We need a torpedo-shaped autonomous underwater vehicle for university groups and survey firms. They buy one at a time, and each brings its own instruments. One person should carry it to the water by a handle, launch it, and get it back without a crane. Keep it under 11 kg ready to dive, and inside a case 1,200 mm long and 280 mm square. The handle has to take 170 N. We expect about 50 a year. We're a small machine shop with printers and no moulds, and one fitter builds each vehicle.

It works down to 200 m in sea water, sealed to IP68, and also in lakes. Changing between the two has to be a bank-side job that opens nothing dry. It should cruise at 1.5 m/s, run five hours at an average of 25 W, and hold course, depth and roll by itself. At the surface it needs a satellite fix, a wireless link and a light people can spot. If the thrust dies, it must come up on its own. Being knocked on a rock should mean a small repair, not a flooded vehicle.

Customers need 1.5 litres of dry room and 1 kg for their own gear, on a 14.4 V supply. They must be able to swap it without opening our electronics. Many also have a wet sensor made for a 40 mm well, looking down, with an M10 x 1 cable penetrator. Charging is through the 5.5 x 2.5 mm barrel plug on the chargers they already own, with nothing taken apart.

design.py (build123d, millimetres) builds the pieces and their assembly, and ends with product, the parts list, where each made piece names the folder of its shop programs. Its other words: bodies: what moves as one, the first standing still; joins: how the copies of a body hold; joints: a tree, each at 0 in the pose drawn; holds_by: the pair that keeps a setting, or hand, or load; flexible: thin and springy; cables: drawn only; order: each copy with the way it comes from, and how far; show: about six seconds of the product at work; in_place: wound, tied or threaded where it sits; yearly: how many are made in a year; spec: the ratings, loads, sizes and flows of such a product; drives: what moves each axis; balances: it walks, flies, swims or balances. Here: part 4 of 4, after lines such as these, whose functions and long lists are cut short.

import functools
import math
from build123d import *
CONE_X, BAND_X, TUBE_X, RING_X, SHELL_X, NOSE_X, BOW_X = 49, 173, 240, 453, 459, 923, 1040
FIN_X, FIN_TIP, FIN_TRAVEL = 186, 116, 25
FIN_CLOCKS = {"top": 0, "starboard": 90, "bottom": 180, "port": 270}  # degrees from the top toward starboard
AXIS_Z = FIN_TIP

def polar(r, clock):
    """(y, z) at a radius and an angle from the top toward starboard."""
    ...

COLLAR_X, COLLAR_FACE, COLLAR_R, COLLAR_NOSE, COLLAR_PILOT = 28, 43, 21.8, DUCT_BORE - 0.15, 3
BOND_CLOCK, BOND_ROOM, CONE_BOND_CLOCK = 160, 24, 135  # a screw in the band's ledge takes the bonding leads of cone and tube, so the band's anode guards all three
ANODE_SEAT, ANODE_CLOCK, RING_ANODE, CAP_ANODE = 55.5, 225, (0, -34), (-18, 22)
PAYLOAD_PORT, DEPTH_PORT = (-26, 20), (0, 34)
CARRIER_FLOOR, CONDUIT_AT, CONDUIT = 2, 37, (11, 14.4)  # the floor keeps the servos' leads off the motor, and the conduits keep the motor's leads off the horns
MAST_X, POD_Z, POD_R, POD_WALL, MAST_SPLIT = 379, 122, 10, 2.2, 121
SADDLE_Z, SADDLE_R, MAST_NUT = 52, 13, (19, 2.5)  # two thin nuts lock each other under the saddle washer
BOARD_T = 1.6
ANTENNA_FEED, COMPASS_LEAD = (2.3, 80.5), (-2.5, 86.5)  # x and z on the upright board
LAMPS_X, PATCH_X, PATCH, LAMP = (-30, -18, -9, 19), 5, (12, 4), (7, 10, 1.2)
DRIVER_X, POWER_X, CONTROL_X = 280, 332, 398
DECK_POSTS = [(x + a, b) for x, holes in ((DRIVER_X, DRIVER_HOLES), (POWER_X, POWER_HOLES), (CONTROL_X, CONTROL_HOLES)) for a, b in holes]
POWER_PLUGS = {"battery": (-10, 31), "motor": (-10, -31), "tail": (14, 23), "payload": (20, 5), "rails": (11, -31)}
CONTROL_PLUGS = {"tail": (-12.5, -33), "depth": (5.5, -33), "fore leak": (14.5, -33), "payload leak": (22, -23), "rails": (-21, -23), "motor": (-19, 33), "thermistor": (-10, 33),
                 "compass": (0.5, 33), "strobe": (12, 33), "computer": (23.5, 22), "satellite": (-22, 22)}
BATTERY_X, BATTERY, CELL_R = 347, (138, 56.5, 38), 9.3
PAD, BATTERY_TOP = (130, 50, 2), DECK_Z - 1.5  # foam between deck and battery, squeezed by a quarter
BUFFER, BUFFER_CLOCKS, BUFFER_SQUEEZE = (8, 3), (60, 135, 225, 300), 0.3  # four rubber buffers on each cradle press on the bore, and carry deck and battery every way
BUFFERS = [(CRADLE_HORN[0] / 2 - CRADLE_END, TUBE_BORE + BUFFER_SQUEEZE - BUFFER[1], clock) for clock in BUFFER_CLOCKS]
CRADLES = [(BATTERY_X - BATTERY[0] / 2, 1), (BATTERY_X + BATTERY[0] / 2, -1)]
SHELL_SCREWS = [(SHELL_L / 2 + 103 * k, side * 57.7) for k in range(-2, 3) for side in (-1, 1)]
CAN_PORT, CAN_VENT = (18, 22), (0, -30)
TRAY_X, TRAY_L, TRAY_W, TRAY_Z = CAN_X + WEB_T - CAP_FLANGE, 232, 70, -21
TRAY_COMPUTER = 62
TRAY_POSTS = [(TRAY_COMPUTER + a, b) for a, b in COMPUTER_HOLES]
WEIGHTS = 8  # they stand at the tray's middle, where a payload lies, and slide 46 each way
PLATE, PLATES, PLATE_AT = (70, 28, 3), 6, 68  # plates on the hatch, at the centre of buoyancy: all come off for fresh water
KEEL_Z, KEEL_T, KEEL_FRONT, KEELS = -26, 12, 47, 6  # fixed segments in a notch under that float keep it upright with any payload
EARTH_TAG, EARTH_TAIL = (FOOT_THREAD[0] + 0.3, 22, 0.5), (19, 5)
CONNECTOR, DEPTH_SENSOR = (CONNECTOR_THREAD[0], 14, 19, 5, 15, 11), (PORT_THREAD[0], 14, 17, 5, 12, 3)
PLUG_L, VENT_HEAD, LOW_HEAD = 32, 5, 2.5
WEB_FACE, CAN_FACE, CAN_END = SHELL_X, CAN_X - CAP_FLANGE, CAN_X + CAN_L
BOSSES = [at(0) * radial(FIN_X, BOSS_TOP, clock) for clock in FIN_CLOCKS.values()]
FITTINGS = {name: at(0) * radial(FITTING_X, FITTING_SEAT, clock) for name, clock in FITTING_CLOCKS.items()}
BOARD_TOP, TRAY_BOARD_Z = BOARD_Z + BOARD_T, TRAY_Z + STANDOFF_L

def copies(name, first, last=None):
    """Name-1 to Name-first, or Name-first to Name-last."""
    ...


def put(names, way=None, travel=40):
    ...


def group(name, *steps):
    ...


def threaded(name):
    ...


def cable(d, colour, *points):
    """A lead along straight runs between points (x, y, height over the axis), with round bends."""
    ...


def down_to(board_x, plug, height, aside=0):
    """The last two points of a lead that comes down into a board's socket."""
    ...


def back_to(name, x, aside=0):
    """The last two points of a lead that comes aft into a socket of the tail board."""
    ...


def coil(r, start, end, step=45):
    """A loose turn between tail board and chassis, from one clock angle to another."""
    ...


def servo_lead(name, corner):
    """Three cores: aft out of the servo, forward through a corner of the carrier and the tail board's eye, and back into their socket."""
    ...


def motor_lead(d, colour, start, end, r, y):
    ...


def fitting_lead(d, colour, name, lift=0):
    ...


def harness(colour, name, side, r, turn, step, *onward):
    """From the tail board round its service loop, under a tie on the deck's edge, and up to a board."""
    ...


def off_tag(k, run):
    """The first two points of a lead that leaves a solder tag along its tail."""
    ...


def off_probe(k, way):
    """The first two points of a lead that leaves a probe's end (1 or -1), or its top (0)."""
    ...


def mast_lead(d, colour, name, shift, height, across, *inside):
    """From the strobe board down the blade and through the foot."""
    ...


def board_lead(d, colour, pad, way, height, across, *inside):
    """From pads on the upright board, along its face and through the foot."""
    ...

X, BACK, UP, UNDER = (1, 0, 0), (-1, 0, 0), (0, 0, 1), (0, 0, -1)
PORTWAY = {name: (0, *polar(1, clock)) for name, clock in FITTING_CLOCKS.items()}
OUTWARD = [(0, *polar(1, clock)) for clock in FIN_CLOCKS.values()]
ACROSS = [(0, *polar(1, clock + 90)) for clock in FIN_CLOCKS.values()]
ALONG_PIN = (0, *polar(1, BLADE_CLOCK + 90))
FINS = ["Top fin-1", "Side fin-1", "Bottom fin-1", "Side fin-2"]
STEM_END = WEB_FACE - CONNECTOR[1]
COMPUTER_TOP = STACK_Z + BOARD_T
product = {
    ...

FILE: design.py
    "joins": [
        ["Inner magnet-1", "Outer magnet-1", "magnet"], ["Inner magnet-1", "Wet rotor-1", "glue"], ["Outer magnet-1", "Dry rotor-1", "glue"],
        ["Rotor sheath-1", "Wet rotor-1", "weld"],  # pulsed laser, all round at both ends, in a copper collet that keeps the magnet cool; tested for leaks
        *[[pin, "Propeller shaft-1", "press"] for pin in copies("Drive pin", 2)], *[[f"Post pin-{k}", f"Fin stock-{k}", "press"] for k in range(1, 5)],
        ["Shaft bush-1", "Tail collar-1", "press"], ["Shaft bush-2", "Barrier cup-1", "press"],
        *[[f"Stock bush-{k + 1}", f"Fin boss-{k // 2 + 1}", "press"] for k in range(8)],
        ["Clocking pin-1", "Fin band-1", "press"], ["Clocking pin-2", "Fin band-1", "press"], ["Clocking pin-3", "Joint ring-1", "press"], ["Shell dowel-1", "Joint ring-1", "press"], ["Shell dowel-2", "Aft cap-1", "press"],
        ["Float-1", "Lower shell-1", "glue"], ["Battery pad-1", "Chassis-1", "glue"], ["Mast potting-1", "Mast foot-1", "glue"],
        *[[f"Leak probe-{k}", seat, "glue"] for k, seat in enumerate(("Tail cone-1", *copies("Battery cradle", 2), "Aft cap-1", "Tray guide-1"), 1)],
        *[[f"Cradle buffer-{k + 1}", f"Battery cradle-{k // len(BUFFERS) + 1}", "glue"] for k in range(2 * len(BUFFERS))],
        ["Bow float-1", "Nose-1", "glue"], *[[name, "Bow float-1", "glue"] for name in copies("Keel weight", KEELS)], *[[name, "Chassis-1", "tie"] for name in copies("Cable tie", 2)],
        *[[name, "Mast-1", "glue"] for name in ("Mast foot-1", "Mast cap-1", "Mast potting-1", "Strobe board-1", "Antenna board-1")],
        *[[name, "Strobe board-1", "solder"] for name in (*copies("Strobe lamp", len(LAMPS_X)), "Satellite antenna-1")], ["Inertial unit-1", "Control board-1", "solder"],
        *[[name, "Chassis-1", "press"] for name in copies("Deck standoff", len(DECK_POSTS))],
        *[[name, "Payload tray-1", "press"] for name in copies("Tray standoff", len(TRAY_POSTS))],
        *[[name, "Lower shell-1", "press"] for name in (*copies("Shell insert", len(SHELL_SCREWS)), *copies("Hatch insert", 2))], ["Well insert-1", "Nose-1", "press"],  # knurled and melted in
    ],
    "joints": [
        {"name": "propeller", "type": "hinge", "on": "hull", "moves": "propeller", "at": [COLLAR_X, 0, AXIS_Z], "axis": list(X)},
        *[{"name": f"{name} fin", "type": "hinge", "on": "hull", "moves": f"{name} fin", "at": list(BOSSES[k].position), "axis": list(OUTWARD[k]), "range": [-FIN_TRAVEL, FIN_TRAVEL]}
          for k, name in enumerate(FIN_CLOCKS)],
        {"name": "switch", "type": "hinge", "on": "hull", "moves": "switch", "at": list(FITTINGS["switch"].position), "axis": list(PORTWAY["switch"]), "range": [0, 90],
         "holds_by": ["Switch body-1", "Switch knob-1"]},
    ],
    "drives": [
        {"joint": "propeller", "by": ["Motor stator-1", "Motor rotor-1"], "rated": 0.2, "peak": 0.45, "speed": 12000},
        *[{"joint": f"{name} fin", "by": [f"Servo case-{k + 1}", f"Servo output-{k + 1}"], "rated": 0.12, "peak": 0.35, "speed": 300} for k, name in enumerate(FIN_CLOCKS)],
    ],
    "balances": True,
    # Rails. Battery: 14.4 V, 20 A fuse, and a solid-state switch on the power board that the rotary switch in the band holds on; turned off, it cuts every drive.
    #   14.4 V with its own 10 A fuse: motor controller (red and black pair), which feeds the motor's three phases and reads its Hall sensors.
    #   14.4 V with a 4 A fuse: power harness to the tail board, whose two 6 V, 3 A converters each feed one rudder servo and one elevator servo (2 A with both stalled).
    #   14.4 V with a 3 A fuse and 5 V with a 1 A fuse: payload connector, wet cable and payload computer.
    #   5 V, 3 A: control board, computer, altimeter, and the strobe (red and green leads, 0.46 A, with its own fuse).
    #   3.3 V, 0.6 A, on the control board: microcontroller, satellite receiver, inertial unit, depth sensor, five leak probes on three inputs, and the compass in the mast.
    #   Charging: socket in the band, power harness, blocking diode and 3 A fuse.
    # The signal harness carries the servos' pulses, the altimeter and the cone's leak probe. The control board sends the motor controller its speed, and reads the battery's voltage,
    # current and temperature: at 13 V, 55 C or a leak it stops the motor and lights the strobe, and the vehicle floats up. Coaxial leads join receiver and computer to the mast's antennas.
    # The wet cable has 14.4 V, 5 V, two returns, a USB pair and the housing's two leak probes, which share a pair as the cradles' two do.
    # Two green bonding leads join cone and tube to the band, which carries their anode; they carry no supply current.
    "cables": [
        *[cable(2.2, colour, (POWER_X - 10 + a, BATTERY[1] / 2, -22), (POWER_X - 10 + a, 50, -22), (POWER_X - 10 + a, 50, 18), *down_to(POWER_X, POWER_PLUGS["battery"], 18, a))
          for colour, a in (("red", -2.5), ("black", 2.5))],
        cable(1.4, "white", (CONTROL_X - 10, BATTERY[1] / 2, -22), (CONTROL_X - 10, 47, -22), (CONTROL_X - 10, 47, 14), *down_to(CONTROL_X, CONTROL_PLUGS["thermistor"], 14)),
        *[cable(2.2, colour, (DRIVER_X + 15, a, BOARD_TOP + 6), (DRIVER_X + 15, a, 20), *down_to(POWER_X, POWER_PLUGS["motor"], 20, a)) for colour, a in (("red", -2.5), ("black", 2.5))],
        motor_lead(4, "black", 45, 315, 43, 4), motor_lead(2.4, "grey", 315, 45, 48, -6),
        cable(1.6, "white", (DRIVER_X, -15, BOARD_TOP + 6), (DRIVER_X, -15, 32), (310, 28, 32), *down_to(CONTROL_X, CONTROL_PLUGS["motor"], 32)),
        *servo_lead("top", 315), *servo_lead("port", 225), *servo_lead("starboard", 45), *servo_lead("bottom", 135),
        fitting_lead(1.6, "blue", "altimeter"), fitting_lead(1.6, "white", "switch"), fitting_lead(1.4, "red", "charge", -1.25), fitting_lead(1.4, "black", "charge", 1.25),
        cable(1.2, "yellow", *off_probe(0, 0), (148, *polar(38, 225)), (151, *polar(36, 270)), *[(x, *polar(CONDUIT_AT - 3.5, 315)) for x in (154, 226)], *back_to("aft leak", 226)),
        cable(1.4, "green", *off_tag(0, 95), *off_tag(1, 13)[::-1]),
        cable(1.4, "green", *off_tag(2, 24), *coil(51, BOND_CLOCK, -360, 20)[1:], (275, 0, 51), (MAST_X - 30, 0, SADDLE_Z), (MAST_X - EARTH_TAIL[0], 0, SADDLE_Z - EARTH_TAG[2] / 2)),
        harness("red", "power", 1, 28, 530, 60, *down_to(POWER_X, POWER_PLUGS["tail"], 26)),
        harness("grey", "signals", -1, 36, 370, 45, *down_to(CONTROL_X, CONTROL_PLUGS["tail"], 26)),
        cable(3, "red", *down_to(POWER_X, POWER_PLUGS["rails"], 16)[::-1], *down_to(CONTROL_X, CONTROL_PLUGS["rails"], 16)),
        cable(1.2, "yellow", *off_probe(1, 1), *[(BATTERY_X + a, 0, BATTERY_TOP - BATTERY[2] - 0.7) for a in (-45, 45)], *off_probe(2, -1)[::-1]),
        cable(1.2, "yellow", *off_probe(2, 1), (426, -20, -42), (426, -47, -20), (426, -47, 14), (426, -33, 16), *down_to(CONTROL_X, CONTROL_PLUGS["fore leak"], 16)),
        cable(1.6, "blue", (STEM_END, *DEPTH_PORT), (425, *DEPTH_PORT), *down_to(CONTROL_X, CONTROL_PLUGS["depth"], 30)),
        cable(2.4, "red", (STEM_END, PAYLOAD_PORT[0] - 1.5, PAYLOAD_PORT[1] + 1), (425, -27.5, 21), (400, -21, 22), (372, -19, 22), *down_to(POWER_X, POWER_PLUGS["payload"], 22)),
        cable(1.2, "yellow", (STEM_END, PAYLOAD_PORT[0], PAYLOAD_PORT[1] - 2), (432, PAYLOAD_PORT[0], 18), *down_to(CONTROL_X, CONTROL_PLUGS["payload leak"], 16)),
        cable(2, "grey", (STEM_END, PAYLOAD_PORT[0] + 2, PAYLOAD_PORT[1] + 1), (436, -24, 21), (430, -18, 31), (CONTROL_X + 19, -10, 31), (CONTROL_X + 19, -10, COMPUTER_TOP + 5)),
        cable(1.6, "white", (CONTROL_X + 19, 10, COMPUTER_TOP + 5), (CONTROL_X + 19, 10, 28), *down_to(CONTROL_X, CONTROL_PLUGS["computer"], 28)),
        mast_lead(1.5, "red", "plus", -1.2, 36, 14, *down_to(CONTROL_X, CONTROL_PLUGS["strobe"], 36, -1)),
        mast_lead(1.5, "green", "minus", 0.4, 33, 21, *down_to(CONTROL_X, CONTROL_PLUGS["strobe"], 39, 1)),
        mast_lead(1.1, "black", "coax", 0.4, 30, 12, *down_to(CONTROL_X, CONTROL_PLUGS["satellite"], 26)),
        board_lead(1.1, "black", ANTENNA_FEED, (2.3, -1.3), 27, -12, (CONTROL_X - 18, -4, 26), (CONTROL_X - 18, -4, COMPUTER_TOP + 2.5)),
        board_lead(1.6, "black", COMPASS_LEAD, (0.4, -2.3), 38, -16, (372, -12, 36), (390, -12, 36), *down_to(CONTROL_X, CONTROL_PLUGS["compass"], 32)),
        cable(6, "black", (WEB_FACE + 6 + PLUG_L, *PAYLOAD_PORT), (WEB_FACE + 58, *PAYLOAD_PORT), (CAN_FACE - 58, *CAN_PORT), (CAN_FACE - 6 - PLUG_L, *CAN_PORT)),
        cable(3, "grey", (CAN_FACE + CONNECTOR[1], *CAN_PORT), (TRAY_X + 40, *CAN_PORT), (TRAY_X + TRAY_COMPUTER + 19, 10, 22), (TRAY_X + TRAY_COMPUTER + 19, 10, TRAY_BOARD_Z + BOARD_T + 5)),

        cable(1.2, "yellow", *off_probe(3, 0), (TRAY_X + 4.5, 31, -25), (TRAY_X + 4.5, 31, 0), (TRAY_X + 16, 30, 17),
              (TRAY_X + 16, CAN_PORT[0], CAN_PORT[1] - 3), (CAN_FACE + CONNECTOR[1], CAN_PORT[0], CAN_PORT[1] - 3)),
        cable(1.2, "yellow", *off_probe(4, -1), (TRAY_X + TRAY_L - 12, 20, -38), *[(TRAY_X + TRAY_L - 4.5, 30, z) for z in (-28, -17.5)], (TRAY_X + 24, 30, -17.5), (TRAY_X + 24, 28, 10),
              (TRAY_X + 22, CAN_PORT[0] - 3, CAN_PORT[1] - 6), (TRAY_X + 20, CAN_PORT[0] - 3, CAN_PORT[1] - 1), (CAN_FACE + CONNECTOR[1], CAN_PORT[0] - 3, CAN_PORT[1] - 1)),
    ],
    # Bosses, fittings, plugs and nuts are screwed in; their steps give only the straight way
    # Each stock is held by its post's flat while its boss is screwed home. The chassis goes into the tube before the band, so no loose lead lies in its way.
    "order": [
        put("Tail tube-1"),
        group("mast", put("Mast-1"), put("Antenna board-1", UP, 55),
              group("strobe", put("Strobe board-1"), put([*copies("Strobe lamp", len(LAMPS_X)), "Satellite antenna-1"], UP, 10)), put("@strobe", UP, 10),
              put("Mast cap-1", UP, 15), put("Mast foot-1", UNDER, 25), {"put": ["Mast potting-1"], "in_place": "poured"}, put("Mast O-ring-1", UNDER, 20)),
        put("@mast", UP, 25), put("Saddle washer-1", UNDER, 20), put("Earth tag-1", UNDER, 15), put("Mast nut-1", UNDER, 15), put("Mast nut-2", UNDER, 15),
        group("chassis", put("Joint ring-1"), put("Clocking pin-3", UP, 15), put("Shell dowel-1", UNDER, 20), put(copies("Tube O-ring", 3, 4), BACK, 25),
              put(["Connector O-ring-1", "Port O-ring-1", "Anode-2"], X, 25), put(["Depth sensor-1", "Wet connector-1", "Anode screw-2"], X, 40),
              group("deck", put("Chassis-1"), put(copies("Deck standoff", len(DECK_POSTS)), UNDER, 15)), put("@deck", BACK, 25), put(copies("Flange screw", 3), BACK, 25),
              put("Battery pad-1", UNDER, 10), put("Battery-1", UNDER, 20),
              *[step for k, (_, way) in enumerate(CRADLES) for step in (
                  group(f"cradle {k + 1}", put(f"Battery cradle-{k + 1}"), put(f"Leak probe-{k + 2}", UNDER, 10),
                        *[put(f"Cradle buffer-{len(BUFFERS) * k + n}", (0, *polar(1, way * clock)), 10) for n, clock in enumerate(BUFFER_CLOCKS, 1)]),
                  put(f"@cradle {k + 1}", UNDER, 90))], put(copies("Cradle screw", 4), UP, 20),
              group("control", put("Control board-1"), put("Inertial unit-1", UP, 10), put(copies("Stack standoff", 4), UP, 15), put(copies("Computer screw", 4), UNDER, 15),
                    put("Computer-1", UP, 10), put(copies("Computer screw", 5, 8), UP, 15)),
              put("@control", UP, 20), put(["Motor controller-1", "Power board-1"], UP, 20), put(copies("Board screw", len(DECK_POSTS)), UP, 20),
              {"put": copies("Cable tie", 2), "in_place": "tied"}),
        put("@chassis", X, 200), threaded("Tube lock cord-2"),
        group("band", put("Fin band-1"), put(copies("Clocking pin", 2), UP, 15), put(copies("Cone O-ring", 2), BACK, 25), put(copies("Tube O-ring", 2), X, 25),
              group("servos", put("Servo carrier-1"),
                    *[step for k in range(4) for step in (put([f"Servo case-{k + 1}", f"Servo output-{k + 1}"], OUTWARD[k]), put(f"Servo screw-{2 * k + 2}", OUTWARD[k], 25))],
                    put("Carrier floor-1", BACK, 15),
                    *[step for k in range(4) for step in (
                        put(f"Servo screw-{2 * k + 1}", OUTWARD[k], 25), *[put(f"{piece}-{k + 1}", OUTWARD[k], 10) for piece in ("Servo horn", "Horn screw", "Fin coupler")])],
                    put("Tail board-1", X, 15), put(copies("Tail board screw", 4), X, 20)),
              put("@servos", X, 100), put(copies("Carrier screw", 4), X, 70),
              *[step for k in range(4) for step in (
                  group(f"boss {k + 1}", put(f"Fin boss-{k + 1}"), put(copies("Stock O-ring", 2 * k + 1, 2 * k + 2), OUTWARD[k], 15), put(f"Boss O-ring-{k + 1}", OUTWARD[k - 2], 15),
                        put(f"Stock bush-{2 * k + 1}", OUTWARD[k], 10), put(f"Stock bush-{2 * k + 2}", OUTWARD[k - 2], 10), put(f"Stock washer-{k + 1}", OUTWARD[k], 10),
                        group(f"stock {k + 1}", put(f"Fin stock-{k + 1}"), put(f"Fin post-{k + 1}", OUTWARD[k], 10), put(f"Post pin-{k + 1}", X, 12)),
                        put(f"@stock {k + 1}", OUTWARD[k], 25), put(f"Stock clip-{k + 1}", BACK, 15)),
                  put(f"@boss {k + 1}", OUTWARD[k], 30))],
              *[put(f"Fitting O-ring-{k}", way, 10) for k, way in enumerate(PORTWAY.values(), 1)],
              *[put(names, way, 30) for names, way in zip(("Altimeter-1", ["Switch body-1", "Switch knob-1"], "Charge socket-1", "Relief valve-1"), PORTWAY.values())],
              put("Connector O-ring-3", PORTWAY["charge"], 10), put("Blanking cap-1", PORTWAY["charge"], 15),
              *[put(name, (0, *polar(1, ANODE_CLOCK)), 15) for name in ("Anode-1", "Anode screw-1")]),
        group("cone", put("Tail cone-1"),
              group("barrier", put("Barrier cup-1"), put("Shaft bush-2", BACK, 55), put("Cup O-ring-1", X, 50)), put("@barrier", BACK, 60),
              group("motor", put("Motor mount-1"), put(["Motor stator-1", "Motor rotor-1"], X, 25), put(copies("Motor screw", 4), BACK, 20),
                    group("dry rotor", put("Dry rotor-1"), put("Outer magnet-1", BACK, 30)), put("@dry rotor", BACK, 20), put("Set screw-1", UP, 20)),
              put("@motor", X, 115), put("Solder tag-1", X, 60), put(copies("Mount screw", 4), X, 65), put("Leak probe-1", (1, 0, 0.5), 40),
              group("shaft", put("Wet rotor-1"), put("Inner magnet-1", X, 30), put("Rotor sheath-1", X, 35), put("Propeller shaft-1", X, 90), put("Drive pin-2", ALONG_PIN, 20),
                    put("Thrust washer-2", BACK, 55), group("collar", put("Tail collar-1"), put("Shaft bush-1", BACK, 10)), put("@collar", BACK, 55),
                    put("Thrust washer-1", BACK, 30), put("Propeller hub-1", BACK, 25), put("Drive pin-1", ALONG_PIN, 15)),
              put("@shaft", BACK, 55), put("Duct-1", BACK, 45), put(copies("Duct screw", 4), BACK, 60),
              put("Propeller-1", BACK, 30), put("Propeller cap-1", BACK, 20), put("Propeller nut-1", BACK, 15)),
        group("stern", put("@band"), put("@cone", BACK, 30), threaded("Cone lock cord-1"), *[put(name, X, 70) for name in ("Solder tag-2", "Solder tag-3", "Bonding screw-1")]),
        put("@stern", BACK, 30), threaded("Tube lock cord-1"),
        *[step for k in range(4) for step in (put(FINS[k], OUTWARD[k], 30), put(f"Fin screw-{k + 1}", ACROSS[k], 15))],
        put("Wet plug-1", X, 20),
        group("keel", put("Lower shell-1"), put(copies("Shell insert", len(SHELL_SCREWS)), UP, 15), put(copies("Hatch insert", 2), UNDER, 15), put("Float-1", UP, 70)), put("@keel", UNDER, 120),
        group("housing", put("Aft cap-1"), put("Shell dowel-2", UNDER, 15), put(copies("Cap O-ring", 2), X, 25), put("Leak probe-4", X, 20),
              put(["Connector O-ring-2", "Port O-ring-2", "Anode-3"], BACK, 10), put(["Wet connector-2", "Vent plug-1", "Anode screw-3"], BACK, 25),
              group("tray", put("Payload tray-1"), put(copies("Tray standoff", 4), UNDER, 15), put("Tray guide-1", X, 15), put(copies("Guide screw", 3), BACK, 20), put("Leak probe-5", UNDER, 10)),
              put("@tray", X, 25), put(copies("Flange screw", 4, 6), X, 25), put("Computer-2", UP, 15), put(copies("Computer screw", 9, 12), UP, 15),
              put(copies("Trim weight", WEIGHTS), UNDER, 15), put(copies("Weight washer", WEIGHTS), UP, 15), put(copies("Weight screw", WEIGHTS), UP, 20),
              put("Payload tube-1", X, 250), threaded("Cap lock cord-1"),
              group("lid", put("Front cap-1"), put(copies("Cap O-ring", 3, 4), BACK, 25), put(copies("Port O-ring", 3, 4), X, 10), put(copies("Port plug", 2), X, 15)),
              put("@lid", X, 30), threaded("Cap lock cord-2")),
        put("@housing", UP, 70), put("Wet plug-2", BACK, 20),
        group("bow", put("Nose-1"), put("Well insert-1", X, 20), put("Sensor blank-1", UNDER, 55), put("Well screw-1", X, 25),
              group("ballast", put("Bow float-1"), *[put(name, UNDER, 25) for name in copies("Keel weight", KEELS)]), put("@ballast", BACK, 135)), put("@bow", UP, 70),
        group("hatch", put("Upper shell-1"), put("Handle-1", UP, 15), put(copies("Handle screw", 2), UP, 50), put(copies("Handle washer", 2), UNDER, 15), put(copies("Handle nut", 2), UNDER, 15)),
        put("@hatch", UP, 70), put(copies("Shell screw", len(SHELL_SCREWS)), UP, 45),
        group("trim", put("Trim hatch-1"), put(copies("Plate screw", 2), UNDER, 35), *[put(name, UP, 30) for name in copies("Trim plate", PLATES)], put(copies("Plate nut", 2), UP, 15)),
        put("@trim", UNDER, 35), put(copies("Hatch screw", 2), UNDER, 15),
    ],
    "show": [
        {"move": {"propeller": 360}, "seconds": 0.8, "steady": True},
        {"move": {"propeller": 900, "starboard fin": FIN_TRAVEL, "port fin": -FIN_TRAVEL}, "seconds": 1, "steady": True},
        {"move": {"propeller": 1620, "starboard fin": -FIN_TRAVEL, "port fin": FIN_TRAVEL}, "seconds": 1.2, "steady": True},
        {"move": {"propeller": 2160, "starboard fin": 0, "port fin": 0, "top fin": FIN_TRAVEL, "bottom fin": -FIN_TRAVEL}, "seconds": 1, "steady": True},
        {"move": {"propeller": 2880, "top fin": -FIN_TRAVEL, "bottom fin": FIN_TRAVEL}, "seconds": 1.2, "steady": True},
        {"move": {"propeller": 3240, "top fin": 0, "bottom fin": 0}, "seconds": 0.8, "steady": True},
        {"light": True, "seconds": 0.5},
    ],
    "spec": {"grams": 8650, "size": [BOW_X, 2 * FIN_TIP, None], "volts": 14.4, "watts": 25, "run_hours": 5, "ip": 68,
             "loads": [{"on": "Handle-1", "newtons": 170, "way": list(UP)}]},
}
